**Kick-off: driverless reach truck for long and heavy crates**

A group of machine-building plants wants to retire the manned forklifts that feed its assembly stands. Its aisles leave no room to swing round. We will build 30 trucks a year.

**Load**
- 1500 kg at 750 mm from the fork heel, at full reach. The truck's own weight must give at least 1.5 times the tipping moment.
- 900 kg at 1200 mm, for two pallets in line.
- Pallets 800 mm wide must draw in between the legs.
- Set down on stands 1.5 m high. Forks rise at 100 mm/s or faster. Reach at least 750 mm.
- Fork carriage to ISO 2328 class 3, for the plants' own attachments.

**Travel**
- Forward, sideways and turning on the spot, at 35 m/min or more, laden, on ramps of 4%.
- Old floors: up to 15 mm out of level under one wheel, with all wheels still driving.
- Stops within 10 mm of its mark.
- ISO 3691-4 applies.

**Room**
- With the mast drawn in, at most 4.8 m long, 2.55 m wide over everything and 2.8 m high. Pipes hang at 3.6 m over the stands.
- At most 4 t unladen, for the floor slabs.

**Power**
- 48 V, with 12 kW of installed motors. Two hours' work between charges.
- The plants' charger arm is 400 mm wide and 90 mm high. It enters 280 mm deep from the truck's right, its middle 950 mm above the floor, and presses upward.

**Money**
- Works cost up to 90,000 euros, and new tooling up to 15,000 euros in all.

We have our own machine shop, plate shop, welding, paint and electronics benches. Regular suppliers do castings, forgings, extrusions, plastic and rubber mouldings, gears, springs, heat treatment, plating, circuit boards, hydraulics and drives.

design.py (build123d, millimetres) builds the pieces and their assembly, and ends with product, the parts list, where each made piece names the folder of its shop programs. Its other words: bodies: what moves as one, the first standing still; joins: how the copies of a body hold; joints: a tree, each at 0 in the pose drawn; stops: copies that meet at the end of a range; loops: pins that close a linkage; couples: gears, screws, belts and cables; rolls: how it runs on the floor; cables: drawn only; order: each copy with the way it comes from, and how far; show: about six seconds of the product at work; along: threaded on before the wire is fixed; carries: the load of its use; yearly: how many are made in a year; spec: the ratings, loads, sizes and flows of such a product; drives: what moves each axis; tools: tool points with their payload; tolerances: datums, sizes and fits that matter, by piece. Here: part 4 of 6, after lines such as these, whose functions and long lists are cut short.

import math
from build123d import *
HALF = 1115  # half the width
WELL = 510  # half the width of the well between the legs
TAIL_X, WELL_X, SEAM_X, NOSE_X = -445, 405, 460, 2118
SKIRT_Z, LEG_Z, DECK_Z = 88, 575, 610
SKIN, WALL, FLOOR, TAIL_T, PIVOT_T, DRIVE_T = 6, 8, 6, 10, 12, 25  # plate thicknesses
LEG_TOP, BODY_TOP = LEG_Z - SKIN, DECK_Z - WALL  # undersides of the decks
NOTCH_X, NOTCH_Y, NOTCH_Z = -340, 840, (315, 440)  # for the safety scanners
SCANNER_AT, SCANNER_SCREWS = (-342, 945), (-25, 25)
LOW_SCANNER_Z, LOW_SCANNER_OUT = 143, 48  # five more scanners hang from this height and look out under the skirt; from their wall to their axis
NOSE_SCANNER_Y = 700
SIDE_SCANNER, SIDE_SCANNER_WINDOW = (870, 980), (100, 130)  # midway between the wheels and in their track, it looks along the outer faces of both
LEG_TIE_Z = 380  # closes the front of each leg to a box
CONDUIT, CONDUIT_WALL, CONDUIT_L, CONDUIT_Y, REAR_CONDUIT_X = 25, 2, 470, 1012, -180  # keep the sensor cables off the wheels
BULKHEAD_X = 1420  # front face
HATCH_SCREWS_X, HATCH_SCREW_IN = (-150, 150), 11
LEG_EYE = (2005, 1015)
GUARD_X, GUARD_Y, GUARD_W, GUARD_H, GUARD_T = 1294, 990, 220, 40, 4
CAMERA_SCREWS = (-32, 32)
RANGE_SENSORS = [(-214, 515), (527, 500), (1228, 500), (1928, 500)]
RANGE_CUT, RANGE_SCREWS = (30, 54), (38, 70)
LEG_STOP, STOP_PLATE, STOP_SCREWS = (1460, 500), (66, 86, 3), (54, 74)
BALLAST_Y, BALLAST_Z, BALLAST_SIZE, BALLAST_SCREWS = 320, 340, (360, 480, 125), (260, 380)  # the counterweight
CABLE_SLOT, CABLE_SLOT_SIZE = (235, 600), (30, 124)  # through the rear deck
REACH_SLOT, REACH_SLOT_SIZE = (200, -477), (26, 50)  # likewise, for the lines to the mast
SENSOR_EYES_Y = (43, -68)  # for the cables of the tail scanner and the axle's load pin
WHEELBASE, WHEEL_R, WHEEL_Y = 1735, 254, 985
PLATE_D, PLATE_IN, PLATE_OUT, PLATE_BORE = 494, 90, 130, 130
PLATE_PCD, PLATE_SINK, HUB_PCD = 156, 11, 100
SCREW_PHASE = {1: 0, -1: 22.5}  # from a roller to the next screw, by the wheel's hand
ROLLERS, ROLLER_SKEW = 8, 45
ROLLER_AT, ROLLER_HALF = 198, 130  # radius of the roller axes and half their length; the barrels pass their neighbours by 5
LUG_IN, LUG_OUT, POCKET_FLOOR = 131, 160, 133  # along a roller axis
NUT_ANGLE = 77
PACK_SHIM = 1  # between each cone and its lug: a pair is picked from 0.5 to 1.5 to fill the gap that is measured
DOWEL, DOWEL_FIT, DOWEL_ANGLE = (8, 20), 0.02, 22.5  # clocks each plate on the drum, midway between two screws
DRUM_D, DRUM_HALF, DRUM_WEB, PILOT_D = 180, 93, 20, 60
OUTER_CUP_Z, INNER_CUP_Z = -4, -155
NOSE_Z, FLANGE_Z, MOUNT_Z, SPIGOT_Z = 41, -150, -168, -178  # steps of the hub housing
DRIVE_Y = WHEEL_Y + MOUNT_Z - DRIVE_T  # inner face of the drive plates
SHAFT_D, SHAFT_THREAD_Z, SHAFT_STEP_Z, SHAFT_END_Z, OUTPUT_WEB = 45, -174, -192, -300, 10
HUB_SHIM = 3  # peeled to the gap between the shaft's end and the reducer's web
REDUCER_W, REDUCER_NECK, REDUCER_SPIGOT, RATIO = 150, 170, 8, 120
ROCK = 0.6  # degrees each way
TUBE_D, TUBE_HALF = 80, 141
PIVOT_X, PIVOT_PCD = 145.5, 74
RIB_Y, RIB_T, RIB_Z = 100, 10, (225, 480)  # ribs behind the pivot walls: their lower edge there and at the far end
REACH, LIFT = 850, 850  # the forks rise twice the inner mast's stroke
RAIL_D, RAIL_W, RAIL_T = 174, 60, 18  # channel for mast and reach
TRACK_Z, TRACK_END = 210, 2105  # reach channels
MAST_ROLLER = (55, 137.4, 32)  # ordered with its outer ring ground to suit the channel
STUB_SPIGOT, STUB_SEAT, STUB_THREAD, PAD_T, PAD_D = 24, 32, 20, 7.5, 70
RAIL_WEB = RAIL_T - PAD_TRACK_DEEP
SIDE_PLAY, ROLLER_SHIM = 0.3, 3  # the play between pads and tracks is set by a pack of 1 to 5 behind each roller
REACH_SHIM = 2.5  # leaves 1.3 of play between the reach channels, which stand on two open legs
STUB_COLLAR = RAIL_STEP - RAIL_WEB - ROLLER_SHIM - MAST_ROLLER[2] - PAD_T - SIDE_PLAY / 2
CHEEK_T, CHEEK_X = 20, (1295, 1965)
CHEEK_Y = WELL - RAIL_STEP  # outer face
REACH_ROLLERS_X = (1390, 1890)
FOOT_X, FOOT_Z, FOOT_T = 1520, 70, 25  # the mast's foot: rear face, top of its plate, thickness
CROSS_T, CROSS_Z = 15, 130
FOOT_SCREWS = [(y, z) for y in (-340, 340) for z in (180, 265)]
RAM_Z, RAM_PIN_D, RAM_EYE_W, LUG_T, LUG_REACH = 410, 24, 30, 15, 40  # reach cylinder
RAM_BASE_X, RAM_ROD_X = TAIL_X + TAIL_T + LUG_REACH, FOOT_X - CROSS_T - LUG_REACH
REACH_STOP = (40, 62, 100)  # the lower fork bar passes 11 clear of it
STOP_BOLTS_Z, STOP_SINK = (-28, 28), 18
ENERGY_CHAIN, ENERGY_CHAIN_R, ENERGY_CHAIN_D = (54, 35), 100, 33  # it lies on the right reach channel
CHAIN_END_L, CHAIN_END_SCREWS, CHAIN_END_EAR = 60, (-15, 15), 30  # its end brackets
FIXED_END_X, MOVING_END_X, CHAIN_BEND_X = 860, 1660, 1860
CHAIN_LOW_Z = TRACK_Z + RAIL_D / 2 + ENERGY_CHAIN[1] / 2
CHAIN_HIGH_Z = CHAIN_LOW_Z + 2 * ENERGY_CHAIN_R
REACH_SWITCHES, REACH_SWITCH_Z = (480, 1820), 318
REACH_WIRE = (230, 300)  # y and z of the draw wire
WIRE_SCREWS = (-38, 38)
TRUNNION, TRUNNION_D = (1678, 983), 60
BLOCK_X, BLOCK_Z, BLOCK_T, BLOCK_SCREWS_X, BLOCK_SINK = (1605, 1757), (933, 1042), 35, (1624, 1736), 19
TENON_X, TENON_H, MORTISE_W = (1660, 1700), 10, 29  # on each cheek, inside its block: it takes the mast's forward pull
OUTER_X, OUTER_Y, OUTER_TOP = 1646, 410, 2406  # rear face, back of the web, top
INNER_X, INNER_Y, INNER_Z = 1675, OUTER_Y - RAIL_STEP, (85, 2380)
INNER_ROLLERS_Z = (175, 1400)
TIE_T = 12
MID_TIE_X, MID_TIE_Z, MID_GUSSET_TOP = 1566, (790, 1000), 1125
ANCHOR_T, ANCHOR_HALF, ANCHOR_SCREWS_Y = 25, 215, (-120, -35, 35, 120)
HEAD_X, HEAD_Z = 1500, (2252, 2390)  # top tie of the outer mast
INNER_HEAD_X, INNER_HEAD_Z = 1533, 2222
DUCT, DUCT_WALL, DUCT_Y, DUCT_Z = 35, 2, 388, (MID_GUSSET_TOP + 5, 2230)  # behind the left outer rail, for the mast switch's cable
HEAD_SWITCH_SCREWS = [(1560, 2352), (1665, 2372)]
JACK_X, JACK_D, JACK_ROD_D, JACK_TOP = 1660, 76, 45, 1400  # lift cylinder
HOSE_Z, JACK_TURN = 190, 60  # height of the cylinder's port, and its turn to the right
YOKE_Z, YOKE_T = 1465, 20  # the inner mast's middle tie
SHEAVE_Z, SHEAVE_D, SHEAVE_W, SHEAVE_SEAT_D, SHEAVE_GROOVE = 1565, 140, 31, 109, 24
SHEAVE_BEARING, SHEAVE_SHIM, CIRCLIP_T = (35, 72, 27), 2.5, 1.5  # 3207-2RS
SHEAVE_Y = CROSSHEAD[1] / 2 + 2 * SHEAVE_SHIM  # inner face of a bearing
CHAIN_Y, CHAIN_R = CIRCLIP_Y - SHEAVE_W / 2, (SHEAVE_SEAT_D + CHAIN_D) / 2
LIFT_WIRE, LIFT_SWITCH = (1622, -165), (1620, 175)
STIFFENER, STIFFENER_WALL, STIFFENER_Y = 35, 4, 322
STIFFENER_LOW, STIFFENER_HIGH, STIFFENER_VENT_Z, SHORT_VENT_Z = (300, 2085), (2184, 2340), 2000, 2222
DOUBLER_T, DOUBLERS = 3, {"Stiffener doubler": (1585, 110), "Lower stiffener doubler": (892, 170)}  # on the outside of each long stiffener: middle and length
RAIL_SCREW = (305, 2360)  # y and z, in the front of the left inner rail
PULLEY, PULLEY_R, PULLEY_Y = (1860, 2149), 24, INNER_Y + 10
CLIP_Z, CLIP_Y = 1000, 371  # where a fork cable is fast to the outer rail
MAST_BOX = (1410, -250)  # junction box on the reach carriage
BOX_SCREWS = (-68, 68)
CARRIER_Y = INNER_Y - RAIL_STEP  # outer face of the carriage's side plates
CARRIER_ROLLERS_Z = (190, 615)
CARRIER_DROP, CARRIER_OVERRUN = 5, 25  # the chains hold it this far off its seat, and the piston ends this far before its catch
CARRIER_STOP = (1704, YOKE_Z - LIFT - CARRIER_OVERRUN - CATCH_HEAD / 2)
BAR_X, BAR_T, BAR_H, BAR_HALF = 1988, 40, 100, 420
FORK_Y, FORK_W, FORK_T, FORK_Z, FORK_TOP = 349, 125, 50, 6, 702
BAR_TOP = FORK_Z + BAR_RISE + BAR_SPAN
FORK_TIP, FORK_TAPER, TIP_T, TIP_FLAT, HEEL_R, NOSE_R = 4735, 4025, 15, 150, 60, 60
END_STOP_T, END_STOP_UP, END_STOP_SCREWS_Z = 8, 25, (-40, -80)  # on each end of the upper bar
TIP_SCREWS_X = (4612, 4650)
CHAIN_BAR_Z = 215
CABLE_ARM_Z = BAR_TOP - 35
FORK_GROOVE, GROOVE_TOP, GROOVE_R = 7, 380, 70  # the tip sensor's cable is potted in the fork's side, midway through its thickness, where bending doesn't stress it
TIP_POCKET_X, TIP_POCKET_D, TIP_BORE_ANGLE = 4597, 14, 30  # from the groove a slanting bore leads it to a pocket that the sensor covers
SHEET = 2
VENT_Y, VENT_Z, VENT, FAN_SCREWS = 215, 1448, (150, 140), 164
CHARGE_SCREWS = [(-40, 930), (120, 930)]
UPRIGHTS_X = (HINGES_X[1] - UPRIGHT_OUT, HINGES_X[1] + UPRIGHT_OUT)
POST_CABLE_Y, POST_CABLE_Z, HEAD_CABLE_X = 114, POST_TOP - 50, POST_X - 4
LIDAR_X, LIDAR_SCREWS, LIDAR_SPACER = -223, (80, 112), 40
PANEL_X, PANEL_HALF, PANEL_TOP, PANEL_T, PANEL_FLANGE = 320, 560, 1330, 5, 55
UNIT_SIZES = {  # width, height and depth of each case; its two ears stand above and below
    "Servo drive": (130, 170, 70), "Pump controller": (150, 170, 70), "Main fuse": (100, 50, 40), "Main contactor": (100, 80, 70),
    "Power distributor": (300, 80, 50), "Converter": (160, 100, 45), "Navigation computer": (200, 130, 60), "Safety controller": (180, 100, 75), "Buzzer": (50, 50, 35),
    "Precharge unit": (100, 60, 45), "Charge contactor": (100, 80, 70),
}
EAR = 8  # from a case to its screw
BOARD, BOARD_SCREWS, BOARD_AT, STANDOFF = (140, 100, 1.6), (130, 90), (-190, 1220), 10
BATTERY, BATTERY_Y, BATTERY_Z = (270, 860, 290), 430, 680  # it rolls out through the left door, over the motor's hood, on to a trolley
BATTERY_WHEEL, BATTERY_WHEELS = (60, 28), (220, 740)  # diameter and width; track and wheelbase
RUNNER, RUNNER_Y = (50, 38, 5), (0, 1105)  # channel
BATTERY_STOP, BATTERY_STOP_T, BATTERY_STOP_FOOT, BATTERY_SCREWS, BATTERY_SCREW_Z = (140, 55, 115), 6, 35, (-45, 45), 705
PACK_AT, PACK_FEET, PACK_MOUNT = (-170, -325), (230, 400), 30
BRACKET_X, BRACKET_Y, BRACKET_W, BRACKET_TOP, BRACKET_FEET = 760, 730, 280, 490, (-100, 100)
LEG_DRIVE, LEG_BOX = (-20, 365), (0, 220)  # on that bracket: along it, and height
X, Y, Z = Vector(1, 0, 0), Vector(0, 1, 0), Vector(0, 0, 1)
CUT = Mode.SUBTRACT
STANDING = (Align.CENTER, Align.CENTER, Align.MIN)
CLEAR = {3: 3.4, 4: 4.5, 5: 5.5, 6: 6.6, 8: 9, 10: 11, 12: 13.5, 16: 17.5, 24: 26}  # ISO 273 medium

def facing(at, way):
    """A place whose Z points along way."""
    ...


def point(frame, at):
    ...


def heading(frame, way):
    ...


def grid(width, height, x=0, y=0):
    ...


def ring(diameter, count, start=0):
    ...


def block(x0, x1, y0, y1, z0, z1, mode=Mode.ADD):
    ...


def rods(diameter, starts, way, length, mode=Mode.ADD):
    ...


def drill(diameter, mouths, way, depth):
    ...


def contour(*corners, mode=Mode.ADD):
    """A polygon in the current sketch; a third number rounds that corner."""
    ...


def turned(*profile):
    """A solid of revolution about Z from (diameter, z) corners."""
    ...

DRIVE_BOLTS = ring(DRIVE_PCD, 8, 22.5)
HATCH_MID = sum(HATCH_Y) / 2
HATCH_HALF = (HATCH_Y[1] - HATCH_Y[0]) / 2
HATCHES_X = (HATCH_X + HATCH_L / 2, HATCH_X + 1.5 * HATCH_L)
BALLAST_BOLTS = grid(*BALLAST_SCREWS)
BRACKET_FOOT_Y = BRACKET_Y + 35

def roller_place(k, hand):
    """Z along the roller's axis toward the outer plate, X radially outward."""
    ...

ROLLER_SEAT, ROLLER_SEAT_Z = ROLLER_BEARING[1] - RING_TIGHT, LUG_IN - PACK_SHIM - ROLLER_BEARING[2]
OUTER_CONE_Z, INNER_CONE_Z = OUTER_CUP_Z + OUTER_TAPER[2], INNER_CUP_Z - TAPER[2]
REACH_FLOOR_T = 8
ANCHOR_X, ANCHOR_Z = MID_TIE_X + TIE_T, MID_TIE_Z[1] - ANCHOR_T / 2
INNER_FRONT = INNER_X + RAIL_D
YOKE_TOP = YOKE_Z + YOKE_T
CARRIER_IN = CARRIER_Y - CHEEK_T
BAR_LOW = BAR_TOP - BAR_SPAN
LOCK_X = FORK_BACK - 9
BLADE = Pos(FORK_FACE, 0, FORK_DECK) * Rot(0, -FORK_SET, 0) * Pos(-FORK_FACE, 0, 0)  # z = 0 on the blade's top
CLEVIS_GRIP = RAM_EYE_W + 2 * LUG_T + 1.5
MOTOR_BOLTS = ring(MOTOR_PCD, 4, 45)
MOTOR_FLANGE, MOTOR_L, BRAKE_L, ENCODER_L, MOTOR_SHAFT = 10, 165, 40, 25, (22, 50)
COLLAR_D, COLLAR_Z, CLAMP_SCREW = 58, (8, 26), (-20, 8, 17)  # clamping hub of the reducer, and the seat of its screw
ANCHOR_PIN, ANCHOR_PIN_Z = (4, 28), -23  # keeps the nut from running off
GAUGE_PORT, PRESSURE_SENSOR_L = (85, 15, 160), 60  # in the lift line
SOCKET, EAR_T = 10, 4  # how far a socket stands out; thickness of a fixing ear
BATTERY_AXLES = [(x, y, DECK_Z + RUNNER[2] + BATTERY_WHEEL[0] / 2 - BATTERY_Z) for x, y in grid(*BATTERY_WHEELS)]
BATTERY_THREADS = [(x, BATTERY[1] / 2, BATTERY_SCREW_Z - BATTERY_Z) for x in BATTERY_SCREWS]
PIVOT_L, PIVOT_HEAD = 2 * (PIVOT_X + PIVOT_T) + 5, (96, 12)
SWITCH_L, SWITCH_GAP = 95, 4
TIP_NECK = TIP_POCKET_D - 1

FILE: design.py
def make_fork_tip_sensor():
    """Its ramp rides over a pallet's bottom boards, and its cable leaves by the neck, inside the blade."""
    (x0, x1), ramp, ear = TIP_SCREWS_X, FORK_TIP - TIP_FLAT + 1, -EAR_T - 3
    with BuildPart() as sensor:
        with BuildSketch(Plane.XZ):
            contour((ramp, 0), (x0 - 7, ear), (x0 + 7, ear), (x0 + 7, -11), (x1 - 7, -11), (x1 - 7, ear), (x1 + 7, ear), (x1 + 7, 0))
        extrude(amount=16, both=True)
        rods(TIP_NECK, [(TIP_POCKET_X, 0, 0)], Z, (TIP_T + FORK_GROOVE) / 2)
        drill(CLEAR[4], [(x, 0, 0) for x in TIP_SCREWS_X], -Z, 11)
    return sensor.part


LIDAR_EAR, LIDAR_PLUG = 5, (HEAD_CABLE_X - LIDAR_X, 0, -SOCKET)


def make_navigation_scanner():
    with BuildPart() as scanner:
        Box(110, 90, 87, align=STANDING)
        fillet(scanner.edges().filter_by(Axis.Z), 12)
        Box(LIDAR_SCREWS[0] + 16, LIDAR_SCREWS[1] + 16, LIDAR_EAR, align=STANDING)
        drill(CLEAR[5], [(x, y, 0) for x, y in grid(*LIDAR_SCREWS)], Z, LIDAR_EAR)
        rods(12, [LIDAR_PLUG], Z, SOCKET)
    return scanner.part


def make_navigation_scanner_window():
    with BuildPart() as head:
        turned((0, 87), (74, 87), (72, 146), (86, 148), (86, 156), (70, 159), (0, 160))
    return head.part


BUTTON_BARREL, CONTACTS_DEEP = 16, 46


def make_emergency_stop():
    with BuildPart() as body:
        turned((0, 12), (30, 12), (32, 2), (64, 2), (64, 0), (22, 0), (22, -BUTTON_BARREL), (0, -BUTTON_BARREL))
        add(make_emergency_stop_head(), mode=CUT)
    return body.part


def make_emergency_stop_head():
    with BuildPart() as head:
        turned((0, 2), (16, 2), (16, 5), (10, 5), (10, 12), (20, 12), (20, 19), (40, 20), (40, 36), (0, 36))
        fillet(head.edges().group_by(Axis.Z)[-1], 9)
    return head.part


def make_emergency_stop_contacts():
    with BuildPart() as contacts:
        block(-15, 15, -19, 19, -CONTACTS_DEEP, -BUTTON_BARREL)
    return contacts.part


STEM, LAMP_BASE = 26, 28


def make_start_button():
    with BuildPart() as button:
        turned((0, 4), (18, 4), (18, 3), (24, 3), (26, 0), (22, 0), (22, -STEM), (0, -STEM))
    return button.part


FITTING_DEEP = 40
FITTING_BODY = [(22, 0), (22, -BUTTON_BARREL), (20, -BUTTON_BARREL), (20, -FITTING_DEEP), (0, -FITTING_DEEP)]


def make_key_switch():
    with BuildPart() as switch:
        turned((0, 14), (18, 14), (18, 12), (27, 12), (29.5, 9), (29.5, 0), *FITTING_BODY)
        block(-1, 1, -4, 4, 0, 14, CUT)
        block(-1.5, 1.5, 10, 12.7, -0.8 * SHEET, 0)  # sits in the hole's notch
    return switch.part


def make_pendant_socket():
    with BuildPart() as socket_body:  # under its screw cap
        turned((0, 18), (24, 18), (26, 17), (26, 4), (30, 4), (30, 0), *FITTING_BODY)
    return socket_body.part


def make_antenna():
    with BuildPart() as antenna:
        turned((0, 20), (46, 20), (50, 0), (22, 0), (22, -BUTTON_BARREL), (0, -BUTTON_BARREL))
        fillet(antenna.edges().group_by(Axis.Z)[-1], 8)
    return antenna.part


def make_signal_lamp():
    with BuildPart() as base:
        turned((0, LAMP_BASE), (54, LAMP_BASE), (54, 0), (22, 0), (22, -STEM), (0, -STEM))
    return base.part


def make_signal_lamp_dome():
    with BuildPart() as dome:
        rods(58, [(0, 0, LAMP_BASE)], Z, 42)
        fillet(dome.edges().group_by(Axis.Z)[-1], 20)
    return dome.part


FAN_DEEP = 40


def make_filter_fan():
    with BuildPart() as fan:
        Box(FAN_SCREWS + 16, FAN_SCREWS + 16, FAN_DEEP, align=STANDING)
        with GridLocations(1, 16, 1, 8):
            Box(VENT[0] - 14, 8, 12, mode=CUT)  # louvres
        drill(116, [(0, 0, 6)], Z, FAN_DEEP)
        with Locations((0, 0, FAN_DEEP - 4)):
            Box(8, FAN_SCREWS, 4, align=STANDING)
            Cylinder(24, 24, align=(Align.CENTER, Align.CENTER, Align.MAX))
        drill(4, [(x, y, 0) for x, y in grid(FAN_SCREWS, FAN_SCREWS)], Z, 12)
    return fan.part


CHARGE_PLUG, CONTACTS_X = 14, (-45, 45)


def make_charging_block():
    half = (CHARGE_SCREWS[1][0] - CHARGE_SCREWS[0][0]) / 2
    with BuildPart() as body:
        block(-half - 20, half + 20, -30, 30, -18, 0)
        rods(30, [(0, 0, 0)], Z, CHARGE_PLUG)
        drill(6, [(end * half, 0, 0) for end in (-1, 1)], -Z, 14)
        drill(10, [(x, 0, -18) for x in CONTACTS_X], Z, 14)
        rods(10, [(0, 0, -18)], -Z, 4)  # pilot contact: it makes last and breaks first
    return body.part


def make_charging_contact():
    with BuildPart() as contact:
        turned((0, -6), (10, -6), (10, -18), (56, -18), (56, -22), (50, -24), (0, -24))
    return contact.part


# ---------------------------------------------------------------- where each copy stands, what it moves with, and the order of assembly
PLACES, BODIES, JOINS, JOINTS, COUPLES, STOPS, LOOPS, DRIVES, TYRES = {}, {"chassis": []}, [], [], [], [], [], [], []
HERE = Pos()
SIDES = {1: "left", -1: "right"}

def fit(piece, place=HERE, body="chassis"):
    """Adds a copy of a piece and gives its name."""
    PLACES.setdefault(piece, []).append(place)
    name = f"{piece}-{len(PLACES[piece])}"
    BODIES.setdefault(body, []).append(name)
    return name


def put(copies, way=None, travel=0):
    step = {"put": [copies] if isinstance(copies, str) else list(copies)}
    return step | {"from": list(way), "travel": travel} if way else step


def thread_in(copies, *moves):
    """A step of several straight moves, from the copies' place outward."""
    return put(copies) | {"path": [list(move) for move in moves]}


def group(name, *steps):
    return {"group": name, "steps": list(steps)}


def fasten(piece, spots, way, body="chassis", frame=HERE, sunk=0, onward=()):
    """Puts screws or nuts on these spots; way points out of the work, and onward are the moves from there into the open."""
    copies, out = [fit(piece, frame * facing(spot, way), body) for spot in spots], heading(frame, way)
    travel = int(piece.partition(",")[0].partition("x")[2] or 20) + sunk + 5
    return thread_in(copies, out * travel, *onward) if onward else put(copies, out, travel)


def join(how, first, *others):
    JOINS.extend([first, other, how] for other in others)


def hinge(name, on, at, axis, **more):
    JOINTS.append({"name": name, "type": "hinge", "on": on, "moves": name, "at": list(at), "axis": list(axis), **more})


def slide(name, on, at, axis, low, high, **more):
    JOINTS.append({"name": name, "type": "slide", "on": on, "moves": name, "at": list(at), "axis": list(axis), "range": [low, high], **more})


def stop(joint, at, *between):
    STOPS.append({"joint": joint, "at": at, "between": list(between)})


def flat(side, z):
    """A level plate drawn for the left side; turned over, it serves on the right."""
    return Pos(0, 0, z) * Rot(90 - 90 * side, 0, 0)


def across(side, x):
    """Likewise for a plate that stands across the truck."""
    return Pos(x, 0, 0) * Rot(0, 0, 90 - 90 * side)


def wall_frame(at, out):
    """On an upright wall: Z out of it, Y up."""
    return Plane(Vector(at), x_dir=Z.cross(out), z_dir=out).location


def lugs(x, turn, body):
    return [fit("Cylinder lug", Pos(x, side * (RAM_EYE_W + LUG_T + 1) / 2, RAM_Z) * Rot(0, 0, turn), body) for side in SIDES]


def clevis(x, body):
    top = RAM_EYE_W / 2 + LUG_T + 0.5
    pin, clip = fit("Clevis pin", facing((x, top, RAM_Z), Y), body), fit("Clevis circlip", facing((x, top - CLEVIS_GRIP, RAM_Z), -Y), body)
    join("snap", clip, pin)
    return [put(pin, Y, 90), put(clip, -Y, 12)]


SPINES, CHANNELS = {}, {}
LOW_SCANNERS = {  # x and y of each, and which way round its hanger lies
    "tail": (TAIL_X + TAIL_T + LOW_SCANNER_OUT, 0, 1),
    **{f"{word} side": (SIDE_SCANNER[0], side * SIDE_SCANNER[1], side) for side, word in SIDES.items()},
    **{f"{word} nose": (NOSE_X - SKIN - LOW_SCANNER_OUT, side * NOSE_SCANNER_Y, -1) for side, word in SIDES.items()},
}


def scanner_hanger(name, wall):
    x, y, way = LOW_SCANNERS[name]
    hanger = fit("Scanner hanger", Pos(0, y, LOW_SCANNER_Z) * across(way, x))
    join("weld", wall, hanger)
    return put(hanger, X * way, 20)


def chassis_weldment():
    """MAG fillet welds."""
    well_wall, rear_plate = fit("Well wall", Pos(WELL_X, 0, 0)), fit("Rear plate", Pos(TAIL_X, 0, 0))
    pivot_walls = [fit("Pivot wall", across(side, side * PIVOT_X)) for side in SIDES]
    ram_lugs, rear_deck = lugs(RAM_BASE_X, 0, "chassis"), fit("Rear deck", Pos(0, 0, DECK_Z))
    join("weld", rear_plate, *ram_lugs)
    ribs = []
    for piece, near, far in (("Front pivot rib", pivot_walls[0], well_wall), ("Rear pivot rib", pivot_walls[1], rear_plate)):
        for side in SIDES:
            ribs.append(fit(piece, Pos(0, side * RIB_Y, 0)))
            join("weld", ribs[-1], near, far)
    join("weld", rear_deck, well_wall, rear_plate, *pivot_walls, *ribs)
    for side in SIDES:
        SPINES[side] = fit("Spine", Pos(0, side * (WELL + SKIN / 2), 0))
        CHANNELS[side] = fit("Reach channel", Pos(0, side * WELL, 0) * flat(side, TRACK_Z))
        join("weld", SPINES[side], well_wall, rear_plate, *pivot_walls, CHANNELS[side], rear_deck)
    steps = [put(SPINES[1]), put(CHANNELS[1], -Y, 100), put([well_wall, *pivot_walls], -Y, 100), put(SPINES[-1], -Y, 100), put(CHANNELS[-1], X, 1750),
             put(rear_plate, -X, 50), put(ram_lugs, Z, 300), put(ribs, Z, 400), scanner_hanger("tail", rear_plate)]
    on_deck = [fit("Battery runner", Pos(end * BATTERY_WHEELS[0] / 2, RUNNER_Y[1], DECK_Z) * Rot(90, 0, 0)) for end in (-1, 1)]
    under_deck = [fit("Wheel conduit", facing((REAR_CONDUIT_X, side * CONDUIT_Y, BODY_TOP - CONDUIT / 2), X)) for side in SIDES]
    join("weld", rear_deck, *on_deck, *under_deck)
    for side, word in SIDES.items():
        root, bulkhead = fit("Leg root", across(side, WELL_X - SKIN / 2)), fit("Leg bulkhead", across(side, BULKHEAD_X - SKIN / 2))
        floor, plate = fit("Leg floor", flat(side, SKIRT_Z + FLOOR / 2)), fit("Drive plate", Pos(0, side * (DRIVE_Y + DRIVE_T / 2), 0))
        leg_side, nose, rear_side = fit("Leg side", Pos(0, side * (HALF - SKIN / 2), 0)), fit("Leg nose", flat(side, (SKIRT_Z + LEG_TOP) / 2)), fit(f"Rear side {word}")
        shelf, deck = fit("Scanner shelf", flat(side, NOTCH_Z[0] - SKIN / 2)), fit("Leg deck", flat(side, LEG_Z - SKIN / 2))
        ledges = [fit("Cover ledge", Pos(0, side * (HATCH_MID + edge * HATCH_HALF), 0) * flat(-side * edge, LEG_TOP - SKIN / 2)) for edge in (-1, 1)]
        boss, step = fit("Leg eye boss", Pos(LEG_EYE[0], side * LEG_EYE[1], LEG_TOP)), fit("Deck step", flat(side, (LEG_Z + BODY_TOP) / 2))
        guard, tie = fit("Camera guard", Pos(GUARD_X, side * GUARD_Y, SKIRT_Z)), fit("Leg tie", flat(side, LEG_TIE_Z))
        rib, conduit = fit("Deck rib", across(side, UPRIGHTS_X[0])), fit("Wheel conduit", facing((BULKHEAD_X, side * CONDUIT_Y, LEG_TOP - CONDUIT / 2), X))
        hanger = fit("Side scanner hanger", Pos(0, side * SIDE_SCANNER[1], LOW_SCANNER_Z) * across(side, SIDE_SCANNER[0]))
        join("weld", SPINES[side], root, bulkhead, floor, nose, deck)
        join("weld", tie, SPINES[side], bulkhead, plate, nose)
        join("weld", rib, SPINES[side], rear_side, rear_deck)
        join("weld", leg_side, bulkhead, floor, nose, rear_side, deck, hanger)
        join("weld", rear_side, root, rear_plate, shelf, rear_deck)
        join("weld", deck, *ledges, boss, conduit, plate, step, root, bulkhead)
        for piece in (floor, *ledges):
            join("weld", piece, root, bulkhead)
        join("weld", rear_deck, root)
        join("weld", plate, bulkhead, nose)
        join("weld", guard, floor)
        steps += [put([root, bulkhead], Y * side, 100), put(floor, -Z, 50), put(tie, X, 100), put(plate, X, 100), put(nose, X, 150),
                  scanner_hanger(f"{word} nose", nose), put(leg_side, Y * side, 50), put(hanger, Y * -side, 20),
                  put(rear_side, Y * side, 400), put(shelf, -Z, 260), put(rib, Z, 120), put(guard, -Z, 30),
                  group(f"{word} leg deck", put(deck), put([*ledges, boss, conduit], -Z, 30)), put(f"@{word} leg deck", Z, 100), put(step, Z, 60)]
    return [*steps, group("rear deck", put(rear_deck), put(on_deck, Z, 20), put(under_deck, -Z, 30)), put("@rear deck", Z, 50)]


def ballast():
    blocks = [fit("Ballast", Pos(TAIL_X + TAIL_T, side * BALLAST_Y, BALLAST_Z)) for side in SIDES]
    return [put(blocks, -Z, 520), fasten("Countersunk screw M12x40, thread lock",
                                         [(TAIL_X, side * BALLAST_Y + y, BALLAST_Z + z) for side in SIDES for y, z in BALLAST_BOLTS], -X)]


MOTORS = {}


def wheel_drive(end, side):
    """Steps for one corner: its hub and reducer, its motor, and its wheel."""
    front = end == "front"
    name, carrier = f"{end} {SIDES[side]} wheel", "chassis" if front else "rear axle"
    rotor, out, hand = f"{end} {SIDES[side]} rotor", Y * side, side if front else -side
    hub = wall_frame((WHEELBASE * front, side * WHEEL_Y, WHEEL_R), out)
    nut_lead = math.degrees(math.atan2((LUG_OUT + 12) * math.sin(math.radians(ROLLER_SKEW)), ROLLER_AT))
    rim = hub * Rot(0, 0, round(NUT_ANGLE - hand * nut_lead))
    spin = rim * Rot(0, 0, SCREW_PHASE[hand])
    hinge(name, carrier, hub.position, Y)

    housing, shaft = fit("Hub housing", hub, carrier), fit("Hub shaft", spin, name)
    seats = {"Outer hub bearing": Pos(0, 0, OUTER_CUP_Z), "Hub bearing": Pos(0, 0, INNER_CUP_Z) * Rot(180, 0, 0)}
    cups, cones = [[fit(f"{bearing} {part}", hub * seat, body) for bearing, seat in seats.items()] for part, body in (("cup", carrier), ("cone", name))]
    abutment = fit("Abutment ring", hub * Pos(0, 0, OUTER_CONE_Z), name)
    seal = fit("Hub seal", hub * Pos(0, 0, NOSE_Z) * Rot(180, 0, 0), carrier)
    nut = fit("Hub lock nut", spin * Pos(0, 0, INNER_CONE_Z), name)
    key = fit("Hub key", spin, name)
    join("press", housing, *cups, seal)
    join("press", shaft, *cones)
    hub_steps = [group(f"{name} hub", put(housing), put(cups[0], out, 60), put(cups[1], -out, 40), put(seal, out, 20),
                       group(f"{name} shaft", put(shaft), put(abutment, -out, 340), put(cones[0], -out, 340)), put(f"@{name} shaft", out, 360),
                       put(cones[1], -out, 160), put(nut, -out, 140), put(key, heading(spin, X), 20)), put(f"@{name} hub", out, 420)]

    to_motor = -X if front else Z
    seat = Plane(point(hub, (0, 0, MOUNT_Z - DRIVE_T)), x_dir=to_motor, z_dir=out).location
    flange = Plane(point(seat, (REDUCER_NECK, 0, -REDUCER_W / 2)), x_dir=Y if front else -Y, z_dir=-to_motor).location
    if heading(flange, Y).dot(Z if front else X) < 0:
        flange *= Rot(0, 0, 180)
    MOTORS[end, side] = flange if front else Plane(flange.position, x_dir=X * side, z_dir=-Z).location  # the rear plugs look inward
    reducer, output, quill = fit("Wheel reducer", seat, carrier), fit("Reducer output", spin * Pos(0, 0, MOUNT_Z - DRIVE_T), name), fit("Reducer input", flange, rotor)
    hub_steps += [group(f"{name} reducer", put([reducer, output, quill]), fasten("Cap screw M6x20", [CLAMP_SCREW], Y, rotor, flange, 60),
                        put(fit("Hub shim", spin * Pos(0, 0, SHAFT_END_Z - HUB_SHIM), name), out, 130)),
                  thread_in(f"@{name} reducer", -out * 118, -Z * 400 if front else Z * 300),
                  fasten("Cap screw M12x65, thread lock", [(x, y, FLANGE_Z) for x, y in DRIVE_BOLTS], Z, carrier, hub),
                  fasten("Cap screw M12x30, thread lock", [(0, 0, SHAFT_END_Z - HUB_SHIM - OUTPUT_WEB)], -Z, name, spin, 30, [-Z * 400 if front else Z * 300])]

    motor = [fit("Wheel motor", flange, carrier), fit("Wheel motor rotor", flange, rotor), fit("Wheel brake", MOTORS[end, side], carrier),
             fit("Wheel encoder", flange, carrier)]
    motor_steps = [thread_in(motor, -X * 225, Z * 450) if front else put(motor, Z, 300),
                   fasten("Cap screw M8x20, thread lock", [(x, y, -MOTOR_FLANGE) for x, y in MOTOR_BOLTS], -Z, carrier, flange, 235, [Z * 450] * front)]
    join("clamp", quill, motor[1])
    hinge(rotor, carrier, flange.position, to_motor)
    COUPLES.append({"follows": rotor, "drive": name, "ratio": RATIO, "between": [quill, output], "unit": True})
    DRIVES.append({"joint": name, "by": motor[:2], "rated": 690, "peak": 1400, "speed": 150, "brake": True})

    plates = [rim, rim * Rot(0, 0, 2 * (SCREW_PHASE[hand] + DOWEL_ANGLE)) * Rot(180, 0, 0)]
    drum, screws = fit("Wheel drum", spin, name), [(x, y, PLATE_OUT - PLATE_SINK) for x, y in ring(PLATE_PCD, 8, SCREW_PHASE[hand])]
    build, treads = [put(drum)], []
    for plate in plates:
        dowel = fit("Dowel pin 8x20", plate * Pos(*ring(PLATE_PCD, 1, SCREW_PHASE[hand] + DOWEL_ANGLE)[0], DRUM_HALF - DOWEL[1] / 2), name)
        join("press", drum, dowel)
        build += [put(dowel, heading(plate, Z), 20), put(fit(f"Mecanum wheel plate {SIDES[hand]} hand", plate, name), heading(plate, Z), 30),
                  fasten("Cap screw M10x45, thread lock", screws, Z, name, plate)]
    for k in range(ROLLERS):
        roller, place = f"{name} roller {k + 1}", rim * roller_place(k, hand)
        along, ends = heading(place, Z), [place, place * Rot(180, 0, 0)]
        core, tread, axle = fit("Mecanum roller core", place, roller), fit("Mecanum roller tread", place, roller), fit("Mecanum roller axle", place, name)
        spacer, shims = fit("Mecanum roller spacer", place, name), [fit("Pack shim", at * Pos(0, 0, LUG_IN - PACK_SHIM), name) for at in ends]
        bearings = [[fit("Roller bearing cup", at * Pos(0, 0, ROLLER_SEAT_Z), roller), fit("Roller bearing cone", at * Pos(0, 0, ROLLER_SEAT_Z), name)] for at in ends]
        join("overmould", tread, core)  # the core comes from the mould with its tread on
        join("press", core, *[rings[0] for rings in bearings])
        hinge(roller, name, place.position, along)
        treads.append(tread)
        build += [group(roller, put(core), put(tread, along, 270), put(bearings[0], along, 30), put(spacer, -along, 250), put(bearings[1], -along, 30)),
                  put(f"@{roller}", heading(place, X), 130), put(shims, heading(place, X), 80), put(axle, along, 370),
                  *[fasten("Roller nut M16, thread lock", [(0, 0, LUG_OUT)], Z, name, at) for at in ends]]
    TYRES.append([name, *treads])
    wheel_steps = [group(name, *build), put(f"@{name}", out, 280),
                   fasten("Wheel bolt M12x35, thread lock", [(x, y, DRUM_HALF) for x, y in ring(HUB_PCD, 8)], Z, name, spin)]
    return hub_steps, motor_steps, wheel_steps


LOAD_PIN = wall_frame((PIVOT_X + PIVOT_T, 0, WHEEL_R), X)


def running_gear():
    body, middle = "rear axle", facing((0, 0, WHEEL_R), X)
    beam, tube = fit("Axle beam", HERE, body), fit("Axle tube", middle, body)
    ends = [fit("Axle end", Pos(0, side * (DRIVE_Y + DRIVE_T / 2), 0), body) for side in SIDES]
    bushes = [fit("Axle bush", facing((side * TUBE_HALF, 0, WHEEL_R), X * side), body) for side in SIDES]
    join("weld", beam, tube, *ends)
    join("press", tube, *bushes)
    hinge(body, "chassis", (0, 0, WHEEL_R), X, range=[-ROCK, ROCK], holds_by="load")  # it follows an uneven floor
    for side in SIDES:
        stop(body, side * ROCK, beam, SPINES[side])
    corners = {(end, side): wheel_drive(end, side) for end in ("rear", "front") for side in SIDES}
    steps = [group(body, put(beam), put(tube, X, 300), put(ends[0], Y, 30), put(ends[1], -Y, 30), put(bushes[0], X, 50), put(bushes[1], -X, 50),
                   *corners["rear", 1][0], *corners["rear", -1][0]),
             put(f"@{body}", -Z, 400), put(fit("Axle load pin", LOAD_PIN), X, 600),
             fasten("Cap screw M8x20, thread lock", [(x, y, PIVOT_HEAD[1]) for x, y in ring(PIVOT_PCD, 3, 90)], Z, "chassis", LOAD_PIN),
             *corners["front", 1][0], *corners["front", -1][0]]
    return steps + [step for stage in (1, 2) for corner in corners.values() for step in corner[stage]]


def guide_rollers(body, plates, spots, y, shim=ROLLER_SHIM):
    """Four stubs welded on two plates, and the rollers on them: the steps for the stubs, and those for the rollers."""
    stubs, rollers = [], []
    for side, word in SIDES.items():
        for k, (x, z) in enumerate(spots):
            name, place, out = f"{body} {word} roller {k + 1}", facing((x, side * y, z), Y * side), Y * side
            seat, end = place * Pos(0, 0, STUB_COLLAR + shim), STUB_COLLAR + shim + MAST_ROLLER[2]
            stub, rings = fit("Roller stub", place, body), [fit("Mast roller inner", seat, body), fit("Mast roller", seat, name)]
            join("weld", plates[side], stub)
            hinge(name, body, place.position, Y)
            stubs.append(put(stub, out, 20))
            rollers += [put(fit(f"Roller shim {shim}", place * Pos(0, 0, STUB_COLLAR), body), out, 40), put(rings, out, 40),
                        put(fit("Thrust pad", place * Pos(0, 0, end), body), out, 20),
                        fasten("Countersunk screw M10x25, thread lock", [(0, 0, end + PAD_T - 0.5)], Z, body, place)]
    return stubs, rollers


def ear_screws(frame, spots, body="chassis"):
    return fasten("Cap screw M5x10", [(x, y, EAR_T) for x, y in spots], Z, body, frame)


def proximity_switch(frame, wall, thickness, onward, body="chassis"):
    """frame: on its sensing face; wall: from there to the plate that holds it."""
    back = heading(frame, Z)
    return [thread_in(fit("Proximity switch", frame, body), back * (wall + thickness + 3), *onward),
            thread_in(fit("Switch nut", frame * Pos(0, 0, wall + thickness), body), back * (SWITCH_L - wall), *onward),
            put(fit("Switch nut", frame * Pos(0, 0, wall) * Rot(180, 0, 0), body), -back, wall + 2)]


REACH_ENCODER = Plane((WELL_X, *REACH_WIRE), x_dir=-Z, z_dir=X).location
LIFT_ENCODER = Pos(*LIFT_WIRE, MID_TIE_Z[1])
MAST_BOX_AT = Pos(*MAST_BOX, CROSS_Z + REACH_FLOOR_T) * Rot(0, 0, 90)
RAM_AT = Pos(RAM_BASE_X, 0, RAM_Z)
JACK_AT = Pos(JACK_X, 0, 0) * Rot(0, 0, JACK_TURN)


def energy_chain_end(frame, body):
    return [put(fit("Energy chain end", frame, body), heading(frame, Y), 20),
            fasten("Button screw M6x12, thread lock", [(x, -ENERGY_CHAIN[0] / 2, CHAIN_END_EAR) for x in CHAIN_END_SCREWS], Y, body, frame)]


def reach_carriage():
    body = "reach"
    cheeks = {side: fit("Reach cheek", Pos(0, side * (CHEEK_Y - CHEEK_T / 2), 0), body) for side in SIDES}
    cross, floor, ram_lugs = fit("Reach cross plate", Pos(FOOT_X, 0, 0), body), fit("Reach floor", Pos(0, 0, CROSS_Z), body), lugs(RAM_ROD_X, 180, body)
    join("weld", cross, floor, *cheeks.values(), *ram_lugs)
    tie = fit("Reach tie", Pos(FOOT_X, 0, 0), body)
    for plate in (floor, tie):
        join("weld", plate, *cheeks.values())
    stubs, rollers = guide_rollers(body, cheeks, [(x, TRACK_Z) for x in REACH_ROLLERS_X], CHEEK_Y, REACH_SHIM)
    ram = [fit("Reach cylinder", RAM_AT), fit("Reach rod", RAM_AT, body)]
    buffers = [fit("Reach buffer", facing((WELL_X, side * (CHEEK_Y - CHEEK_T / 2), TRACK_Z), X)) for side in SIDES]
    slide(body, "chassis", (REACH_ROLLERS_X[0], 0, TRACK_Z), X, -REACH, 0)
    DRIVES.append({"joint": body, "by": ram, "rated": 5000, "peak": 7500, "speed": 100, "brake": True})
    steps = [put(buffers, X, 30), put(fit("Draw-wire encoder", REACH_ENCODER), X, 30), ear_screws(REACH_ENCODER, [(0, y) for y in WIRE_SCREWS]), put(ram, X, 1000),
             *clevis(RAM_BASE_X, "chassis")]
    steps += [put(fit("Deck grommet", facing(at, way)), way, 20)
              for at, way in (((WELL_X - WALL, REACH_WIRE[0], RAM_Z), X), *[((CABLE_SLOT[0], y, BODY_TOP), Z) for y in (REACH_WIRE[0], *SENSOR_EYES_Y)])]
    steps += [put(fit("Reach slot seal", Pos(WELL_X - WALL, REACH_SLOT[1], CHAIN_LOW_Z) * Rot(0, 90, 0)), X, 20),
              *energy_chain_end(Pos(FIXED_END_X, REACH_SLOT[1], CHAIN_LOW_Z), "chassis")]
    for x in REACH_SWITCHES:
        steps += proximity_switch(facing((x, CHEEK_Y + SWITCH_GAP, REACH_SWITCH_Z), Y), WELL - CHEEK_Y - SWITCH_GAP, SKIN,
                                  [Vector(200, 150, 0), Z * 400] if x < BULKHEAD_X else [X * 100, -Z * 400])
    steps += [group("reach carriage", put(cross), put(floor, -X, 30), put(ram_lugs, -X, 30), *[put(cheeks[side], Y * side, 30) for side in SIDES], put(tie, -X, 30),
                    *stubs, *rollers, *energy_chain_end(Pos(MOVING_END_X, REACH_SLOT[1], CHAIN_HIGH_Z) * Rot(180, 0, 0), body),
                    put(fit("Junction box", MAST_BOX_AT, body), Z, 30), ear_screws(MAST_BOX_AT, [(x, 0) for x in BOX_SCREWS], body),
                    put(fit("Wire eye", facing((FOOT_X - CROSS_T, *REACH_WIRE), -X), body), -X, 20)), put("@reach carriage", X, 850), *clevis(RAM_ROD_X, body)]
    for side in SIDES:
        place = Pos(CHEEK_X[1] + REACH_STOP[0] / 2, side * (WELL - RAIL_WEB), 0) * flat(side, TRACK_Z)
        block_name = fit("Reach stop", place)
        steps += [put(block_name, X, 200), fasten("Cap screw M12x60, thread lock", [(0, STOP_SINK - REACH_STOP[1], z) for z in STOP_BOLTS_Z], -Y, "chassis",
                                                  place, STOP_SINK)]
    stop(body, 0, cheeks[-1], block_name)
    stop(body, -REACH, cheeks[1], buffers[0])
    return steps


def chain_anchors(x, z, body):
    """Two threaded anchors through a plate whose underside is at z, each between two nuts."""
    spots = [(x, side * CHAIN_Y) for side in SIDES]
    anchors = [fit("Chain anchor", Pos(*spot, z), body) for spot in spots]
    locks = [fit("Nut M16", Pos(*spot, z + ANCHOR_T), body) for spot in spots]
    steps = [step for anchor, lock in zip(anchors, locks) for step in (group(anchor, put(anchor), put(lock, -Z, 75)), put(f"@{anchor}", Z, 70))]
    steps.append(fasten("Nut M16", [(*spot, z) for spot in spots], -Z, body, sunk=10))
    for side, anchor in zip(SIDES, anchors):
        pin = fit("Anchor pin", facing((x, side * CHAIN_Y - ANCHOR_PIN[1] / 2, z + ANCHOR_PIN_Z), Y), body)
        join("press", anchor, pin)
        steps.append(put(pin, Y * side, 30))
    return steps


CLIPS = {side: Plane((OUTER_X + RAIL_D, side * CLIP_Y, CLIP_Z), x_dir=Y * -side, z_dir=X).location for side in SIDES}


def outer_mast():
    body, gusset_y = "reach", OUTER_Y - TIE_T / 2
    foot, foot_tie = fit("Mast foot", Pos(0, 0, FOOT_Z), body), fit("Foot tie", Pos(FOOT_X, 0, 0), body)
    middle_tie, top_tie = fit("Middle tie", Pos(MID_TIE_X, 0, 0), body), fit("Top tie", Pos(HEAD_X, 0, 0), body)
    rails, gussets, outside = [], [], []
    for side, word in SIDES.items():
        rail, low, high = fit(f"Outer rail {word}", HERE, body), *[fit(piece, Pos(0, side * gusset_y, 0), body) for piece in ("Foot gusset", "Middle gusset")]
        bracket = fit(f"Top bracket {word}", Pos(0, side * (OUTER_Y + TIE_T / 2), 0), body)
        trunnion = fit("Trunnion", facing((TRUNNION[0], side * OUTER_Y, TRUNNION[1]), Y * side), body)
        join("weld", rail, foot, low, high, bracket, trunnion)
        join("weld", low, foot, foot_tie)
        join("weld", high, middle_tie)
        join("weld", bracket, top_tie)
        rails.append(rail)
        gussets += [low, high]
        outside.append(put([bracket, trunnion], Y * side, 30))
    duct = fit("Cable duct", Pos(OUTER_X - DUCT / 2, DUCT_Y, DUCT_Z[0]), body)
    join("weld", foot, foot_tie)
    join("weld", rails[0], duct)
    return foot, [put(foot), put(rails, Z, 50), put([*gussets, duct], -X, 150), put([foot_tie, middle_tie], -X, 100), *outside, put(top_tie, -X, 30)]


def inner_mast():
    body = "lift"
    foot, yoke, tie = fit("Inner foot", Pos(0, 0, FOOT_Z), body), fit("Inner yoke", Pos(0, 0, YOKE_Z), body), fit("Inner tie", Pos(INNER_HEAD_X, 0, 0), body)
    rails, arms, fronts, doublers = {}, [], [], []
    for side, word in SIDES.items():
        rails[side], arm = fit(f"Inner rail {word}", HERE, body), fit("Inner arm", Pos(0, side * (INNER_Y - TIE_T / 2), 0), body)
        front = [fit(piece, Pos(INNER_FRONT + STIFFENER / 2, side * STIFFENER_Y, z), body)
                 for piece, z in (("Long stiffener", STIFFENER_LOW[0]), ("Short stiffener", STIFFENER_HIGH[0]))]
        front.append(fit("Pulley lug", Pos(PULLEY[0], side * (INNER_Y - TIE_T / 2), PULLEY[1]), body))
        join("weld", rails[side], foot, yoke, arm, *front)
        plates = [fit(piece, Pos(INNER_FRONT + STIFFENER / 2, side * (STIFFENER_Y + (STIFFENER + DOUBLER_T) / 2), z), body) for piece, (z, _) in DOUBLERS.items()]
        join("weld", arm, tie)
        join("weld", front[0], *plates)
        doublers.append(put(plates, X, 50))
        arms.append(arm)
        fronts += front
    stubs, rollers = guide_rollers(body, rails, [(OUTER_X + RAIL_D / 2, z) for z in INNER_ROLLERS_Z], INNER_Y)
    jack = [fit("Lift cylinder", JACK_AT, "reach"), fit("Lift rod", Pos(JACK_X, 0, 0), body)]
    slide(body, "reach", (OUTER_X + RAIL_D / 2, 0, INNER_ROLLERS_Z[0]), Z, 0, LIFT)
    stop(body, LIFT, *jack)
    # 150 bar, and 175 at the relief: the rated load takes 140 to 152 at the pump, the 110 % test load 163 at most
    DRIVES.append({"joint": body, "by": jack, "rated": 46700, "peak": 54500, "speed": 60, "brake": True})
    return foot, yoke, [put(foot), put(rails.values(), Z, 50), put([yoke, *arms], -X, 100), put(tie, -X, 30), put(fronts, X, 30), *doublers, *stubs, *rollers,
                        fasten("Cap screw M8x16, thread lock", [(INNER_FRONT, *RAIL_SCREW)], X, body),
                        thread_in(jack, -Z * 60, -X * 200),
                        put(fit("Crosshead", Pos(JACK_X, 0, YOKE_TOP), body), Z, 50),  # the rod is screwed into it with thread lock
                        put(fit("Wire eye", facing((*LIFT_WIRE, YOKE_Z), -Z), body), -Z, 20)]


def tip_sensor_frame(side):
    return BLADE * Pos(0, side * FORK_Y, -TIP_T)


def fork_carriage():
    body = "fork carriage"
    cheeks = {side: fit("Carriage cheek", Pos(0, side * (CARRIER_Y - CHEEK_T / 2), 0), body) for side in SIDES}
    bars = [fit("Carriage bar", Pos(BAR_X, 0, 0) * flat(way, z), body) for way, z in ((1, BAR_TOP), (-1, BAR_LOW))]
    chain_bar, arms = fit("Chain bar", Pos(0, 0, CHAIN_BAR_Z), body), [fit("Cable arm", Pos(0, side * PULLEY_Y, CABLE_ARM_Z), body) for side in SIDES]
    for cheek in cheeks.values():
        join("weld", cheek, chain_bar, *bars)
    join("weld", bars[0], *arms)
    stubs, rollers = guide_rollers(body, cheeks, [(INNER_X + RAIL_D / 2, z) for z in CARRIER_ROLLERS_Z], CARRIER_Y)
    slide(body, "lift", (INNER_X + RAIL_D / 2, 0, CARRIER_ROLLERS_Z[0]), Z, -CARRIER_DROP, LIFT + CARRIER_OVERRUN)
    posts = [fit("Cable post", Pos(0, side * PULLEY_Y, 0), body) for side in SIDES]
    for arm, post in zip(arms, posts):
        join("weld", arm, post)
    steps = [put(chain_bar), *[put(cheeks[side], Y * side, 30) for side in SIDES], put(bars, X, 30), put(arms, -X, 30), put(posts, Z, 30), *stubs, *rollers]
    for side in SIDES:
        under, end = tip_sensor_frame(side), wall_frame((BAR_X + BAR_T / 2, side * BAR_HALF, BAR_TOP), Y * side)
        steps += [put(fit("Fork", Pos(0, side * FORK_Y, 0), body), Y * side, 150),
                  fasten("Fork lock screw M12x120, thread lock", [(LOCK_X, side * FORK_Y, FORK_TOP)], Z, body),
                  put(fit("Fork end stop", end, body), Y * side, 20),
                  fasten("Countersunk screw M10x25, thread lock", [(0, z, END_STOP_T) for z in END_STOP_SCREWS_Z], Z, body, end),
                  put(fit("Fork tip sensor", under, body), -Z, 20),
                  fasten("Button screw M4x16, thread lock", [(x, 0, -EAR_T - 3) for x in TIP_SCREWS_X], -Z, body, under)]
    return cheeks, steps


def mast():
    (outer_foot, outer), (inner_foot, yoke, inner), (cheeks, carriage) = outer_mast(), inner_mast(), fork_carriage()
    live_steps = chain_anchors(JACK_X + CHAIN_R, CHAIN_BAR_Z, "fork carriage")
    dead_steps = chain_anchors(JACK_X - CHAIN_R, MID_TIE_Z[1] - ANCHOR_T, "reach")
    catches = [fasten("Cap screw M16x20, thread lock", [(CARRIER_STOP[0], side * CARRIER_IN, CARRIER_STOP[1])], Y * -side, "fork carriage") for side in SIDES]
    COUPLES.append({"follows": "fork carriage", "drive": "lift", "ratio": 1, "cable": True})
    stop("lift", 0, inner_foot, outer_foot)
    stop("fork carriage", -CARRIER_DROP, cheeks[1], inner_foot)
    stop("fork carriage", LIFT + CARRIER_OVERRUN, catches[0]["put"][0], yoke)
    pin = fit("Sheave pin", facing((JACK_X, 0, SHEAVE_Z), Y), "lift")
    sheaves, fittings = [thread_in(pin, Y * 150, -X * 150)], []
    for side, word in SIDES.items():
        name, out, place = f"{word} sheave", Y * side, facing((JACK_X, side * SHEAVE_Y, SHEAVE_Z), Y * side)
        sheave = fit("Chain sheave", place * Pos(0, 0, SHEAVE_BEARING[2]) * Rot(180, 0, 0), name)
        rings = [fit("Sheave bearing outer", place, name), fit("Sheave bearing inner", place, "lift")]
        clip = fit("Sheave circlip", place * Pos(0, 0, SHEAVE_BEARING[2]), "lift")
        join("press", sheave, rings[0])
        join("snap", clip, pin)
        hinge(name, "lift", place.position, Y)
        sheaves += [*[put(fit("Sheave shim", place * Pos(0, 0, -k * SHEAVE_SHIM), "lift"), out, 45) for k in (2, 1)], group(name, put(sheave), put(rings, out, 40)),
                    put(f"@{name}", out, 45), put(clip, out, 15)]
        name, place = f"{word} cable pulley", facing((PULLEY[0], side * INNER_Y, PULLEY[1]), out)
        hinge(name, "lift", place.position, Y)
        fittings += [put([fit("Cable pulley hub", place, "lift"), fit("Cable pulley", place, name)], out, 20),
                     fasten("Cap screw M6x30, thread lock", [(0, 0, 20)], Z, "lift", place),
                     put(fit("Cable clip", CLIPS[side], "reach"), X, 20), fasten("Cap screw M5x12", [(0, 0, 1.5)], Z, "reach", CLIPS[side]),
                     put(fit("Trunnion block", Pos(0, side * (CHEEK_Y - CHEEK_T / 2) - BLOCK_T / 2, 0), "reach"), out, 50)]
    anchor = [put(fit("Anchor plate", Pos(0, 0, ANCHOR_Z), "reach")), *dead_steps, put(fit("Draw-wire encoder", LIFT_ENCODER, "reach"), Z, 20),
              ear_screws(LIFT_ENCODER, [(0, y) for y in WIRE_SCREWS], "reach"),
              *proximity_switch(Pos(*LIFT_SWITCH, INNER_Z[0] + LIFT + SWITCH_GAP), MID_TIE_Z[1] - ANCHOR_T - INNER_Z[0] - LIFT - SWITCH_GAP, ANCHOR_T, [Z * 50], "reach")]
    switch_y = OUTER_Y + TIE_T
    build = [*outer, group("inner mast", *inner), put("@inner mast", Z, 2400),
             fasten("Countersunk screw M12x40, thread lock", [(JACK_X, 0, FOOT_Z - FOOT_T)], -Z, "reach"),
             group("anchor plate", *anchor), thread_in("@anchor plate", Z * 100, -X * 200),
             fasten("Cap screw M12x30, thread lock", [(MID_TIE_X, y, ANCHOR_Z) for y in ANCHOR_SCREWS_Y], -X, "reach"),
             group("fork carriage", *carriage, *live_steps), put("@fork carriage", Z, 2450), *catches, *sheaves, *fittings,
             put(fit("Mast switch", Pos(0, switch_y, 0), "reach"), Y, 20),
             fasten("Cap screw M5x12", [(x, switch_y + EAR_T, z) for x, z in HEAD_SWITCH_SCREWS], Y, "reach")]
    return [group("mast", *build), thread_in("@mast", Z * (TENON_H + 5), X * 100, Z * 1000),
            fasten("Cap screw M12x30, thread lock", [(FOOT_X - CROSS_T, y, z) for y, z in FOOT_SCREWS], -X, "reach"),
            fasten("Cap screw M12x110, thread lock", [(x, side * (CHEEK_Y - CHEEK_T / 2), BLOCK_Z[1] - BLOCK_SINK) for side in SIDES for x in BLOCK_SCREWS_X], Z,
                   "reach", sunk=BLOCK_SINK)]


def unit_screws(unit, frame):
    return ear_screws(frame, [(0, end * (UNIT_SIZES[unit][1] / 2 + EAR)) for end in (-1, 1)])


def emergency_stop(frame, panel, body):
    out = heading(frame, Z)
    return [put([fit("Emergency stop", frame, body), fit("Emergency stop head", frame, body)], out, 25), fasten("Panel nut", [(0, 0, -panel)], -Z, body, frame),
            put(fit("Emergency stop contacts", frame, body), -out, 20)]


def outside(side, x, z, proud=0):
    return wall_frame((x, side * (HALF + proud), z), Y * side)


LEG_DRIVES = {side: wall_frame((BRACKET_X + LEG_DRIVE[0], side * BRACKET_Y, LEG_DRIVE[1]), Y * -side) for side in SIDES}
LEG_BOXES = {side: wall_frame((BRACKET_X + LEG_BOX[0], side * BRACKET_Y, LEG_BOX[1]), Y * -side) for side in SIDES}
SCANNERS = {side: Pos(SCANNER_AT[0], side * SCANNER_AT[1], NOTCH_Z[0]) * Rot(0, 0, 90 - 90 * side) for side in SIDES}


def low_scanner_frame(name):
    """Upside down, its plug toward the middle."""
    x, y, _ = LOW_SCANNERS[name]
    return Pos(x, y, LOW_SCANNER_Z) * Rot(0, 0, 0 if y > 0 else 180) * Rot(0, 180, 0)


def safety_scanner(frame, way, travel, onward=()):
    return [put([fit("Safety scanner", frame), fit("Safety scanner window", frame)], way, travel),
            fasten("Cap screw M5x12", [(0, y, -SKIN) for y in SCANNER_SCREWS], -Z, "chassis", frame, onward=onward)]


def low_scanner(name, *onward):
    return safety_scanner(low_scanner_frame(name), -Z, 60, onward)

def leg_fittings(side):
    word, out, floor = SIDES[side], Y * side, SKIRT_Z + FLOOR
    bracket = fit("Drive bracket", Pos(0, side * BRACKET_Y, 0) * across(side, BRACKET_X))
    steps = [group(f"{word} leg drive", put(bracket), put([fit("Servo drive", LEG_DRIVES[side]), fit("Junction box", LEG_BOXES[side])], -out, 20),
                   unit_screws("Servo drive", LEG_DRIVES[side]),
                   ear_screws(LEG_BOXES[side], [(x, 0) for x in BOX_SCREWS])), put(f"@{word} leg drive", Z, 500),
             fasten("Button screw M6x12, thread lock", [(BRACKET_X + x, side * BRACKET_FOOT_Y, floor + PANEL_T) for x in BRACKET_FEET], Z),
             thread_in(fit("Floor camera", Pos(GUARD_X, side * GUARD_Y, floor)), Vector(-60, -side * 100, 0), Z * 500),
             fasten("Cap screw M5x12", [(GUARD_X + x, side * GUARD_Y, SKIRT_Z) for x in CAMERA_SCREWS], -Z),
             *safety_scanner(SCANNERS[side], -X, 160), *low_scanner(f"{word} side", -out * 120, Z * 500), *low_scanner(f"{word} nose", -X * 100, -Z * 200)]
    for x, z in RANGE_SENSORS:
        frame = outside(side, x, z)
        steps += [put([fit("Range sensor", frame), fit("Range sensor window", frame)], out, 45),
                  fasten("Button screw M4x10", [(u, v, EAR_T) for u, v in grid(*RANGE_SCREWS)], Z, "chassis", frame)]
    frame = outside(side, *LEG_STOP)
    steps += [group(f"{word} stop button", put(fit("Stop plate", frame)), *emergency_stop(outside(side, *LEG_STOP, STOP_PLATE[2]), STOP_PLATE[2], "chassis")),
              put(f"@{word} stop button", out, 55),
              fasten("Button screw M4x10, thread lock", [(u, v, STOP_PLATE[2]) for u, v in grid(*STOP_SCREWS)], Z, "chassis", frame)]
    covers = [fit(piece, Pos(x, side * HATCH_MID, LEG_Z)) for piece, x in zip(("Leg cover", "Motor cover"), HATCHES_X)]
    screws = [(x + u, side * HATCH_MID + edge * (HATCH_HALF - HATCH_SCREW_IN), LEG_Z) for x in HATCHES_X for u in HATCH_SCREWS_X for edge in (-1, 1)]
    return [*steps, put(covers, Z, 30), fasten("Cover screw M6x12", screws, Z), put(fit("Eye bolt", Pos(LEG_EYE[0], side * LEG_EYE[1], LEG_Z)), Z, 45)]


def on_panel(y, z):
    return wall_frame((PANEL_X, y, z), -X)


BOARD_FRAME = on_panel(*BOARD_AT) * Pos(0, 0, STANDOFF)
BATTERY_FRAME, PACK_FRAME = Pos(0, BATTERY_Y, BATTERY_Z), Pos(*PACK_AT, DECK_Z + PACK_MOUNT)
PRESSURE_SENSOR = PACK_FRAME * facing(GAUGE_PORT, X)


def battery_stop(end):
    frame = Pos(0, BATTERY_Y + end * BATTERY[1] / 2, DECK_Z) * across(end, 0)
    return [put(fit("Battery stop", frame), Y * end, 30), fasten("Cap screw M8x16, thread lock", [(x, BATTERY_STOP_FOOT, BATTERY_STOP_T) for x in BATTERY_SCREWS], Z, frame=frame)]


def battery():
    """It goes in just before the doors, the way it comes out for a change."""
    unit = [fit("Battery", BATTERY_FRAME)]
    for k, axle in enumerate(BATTERY_AXLES):
        name, place = f"battery wheel {k + 1}", BATTERY_FRAME * facing(axle, X)
        hinge(name, "chassis", place.position, X)
        unit.append(fit("Battery wheel", place, name))
    return [put(unit, Y, 1150), *battery_stop(1),
            fasten("Cap screw M8x16, thread lock", [(x, y + BATTERY_STOP_T, z) for x, y, z in BATTERY_THREADS], Y, frame=BATTERY_FRAME)]
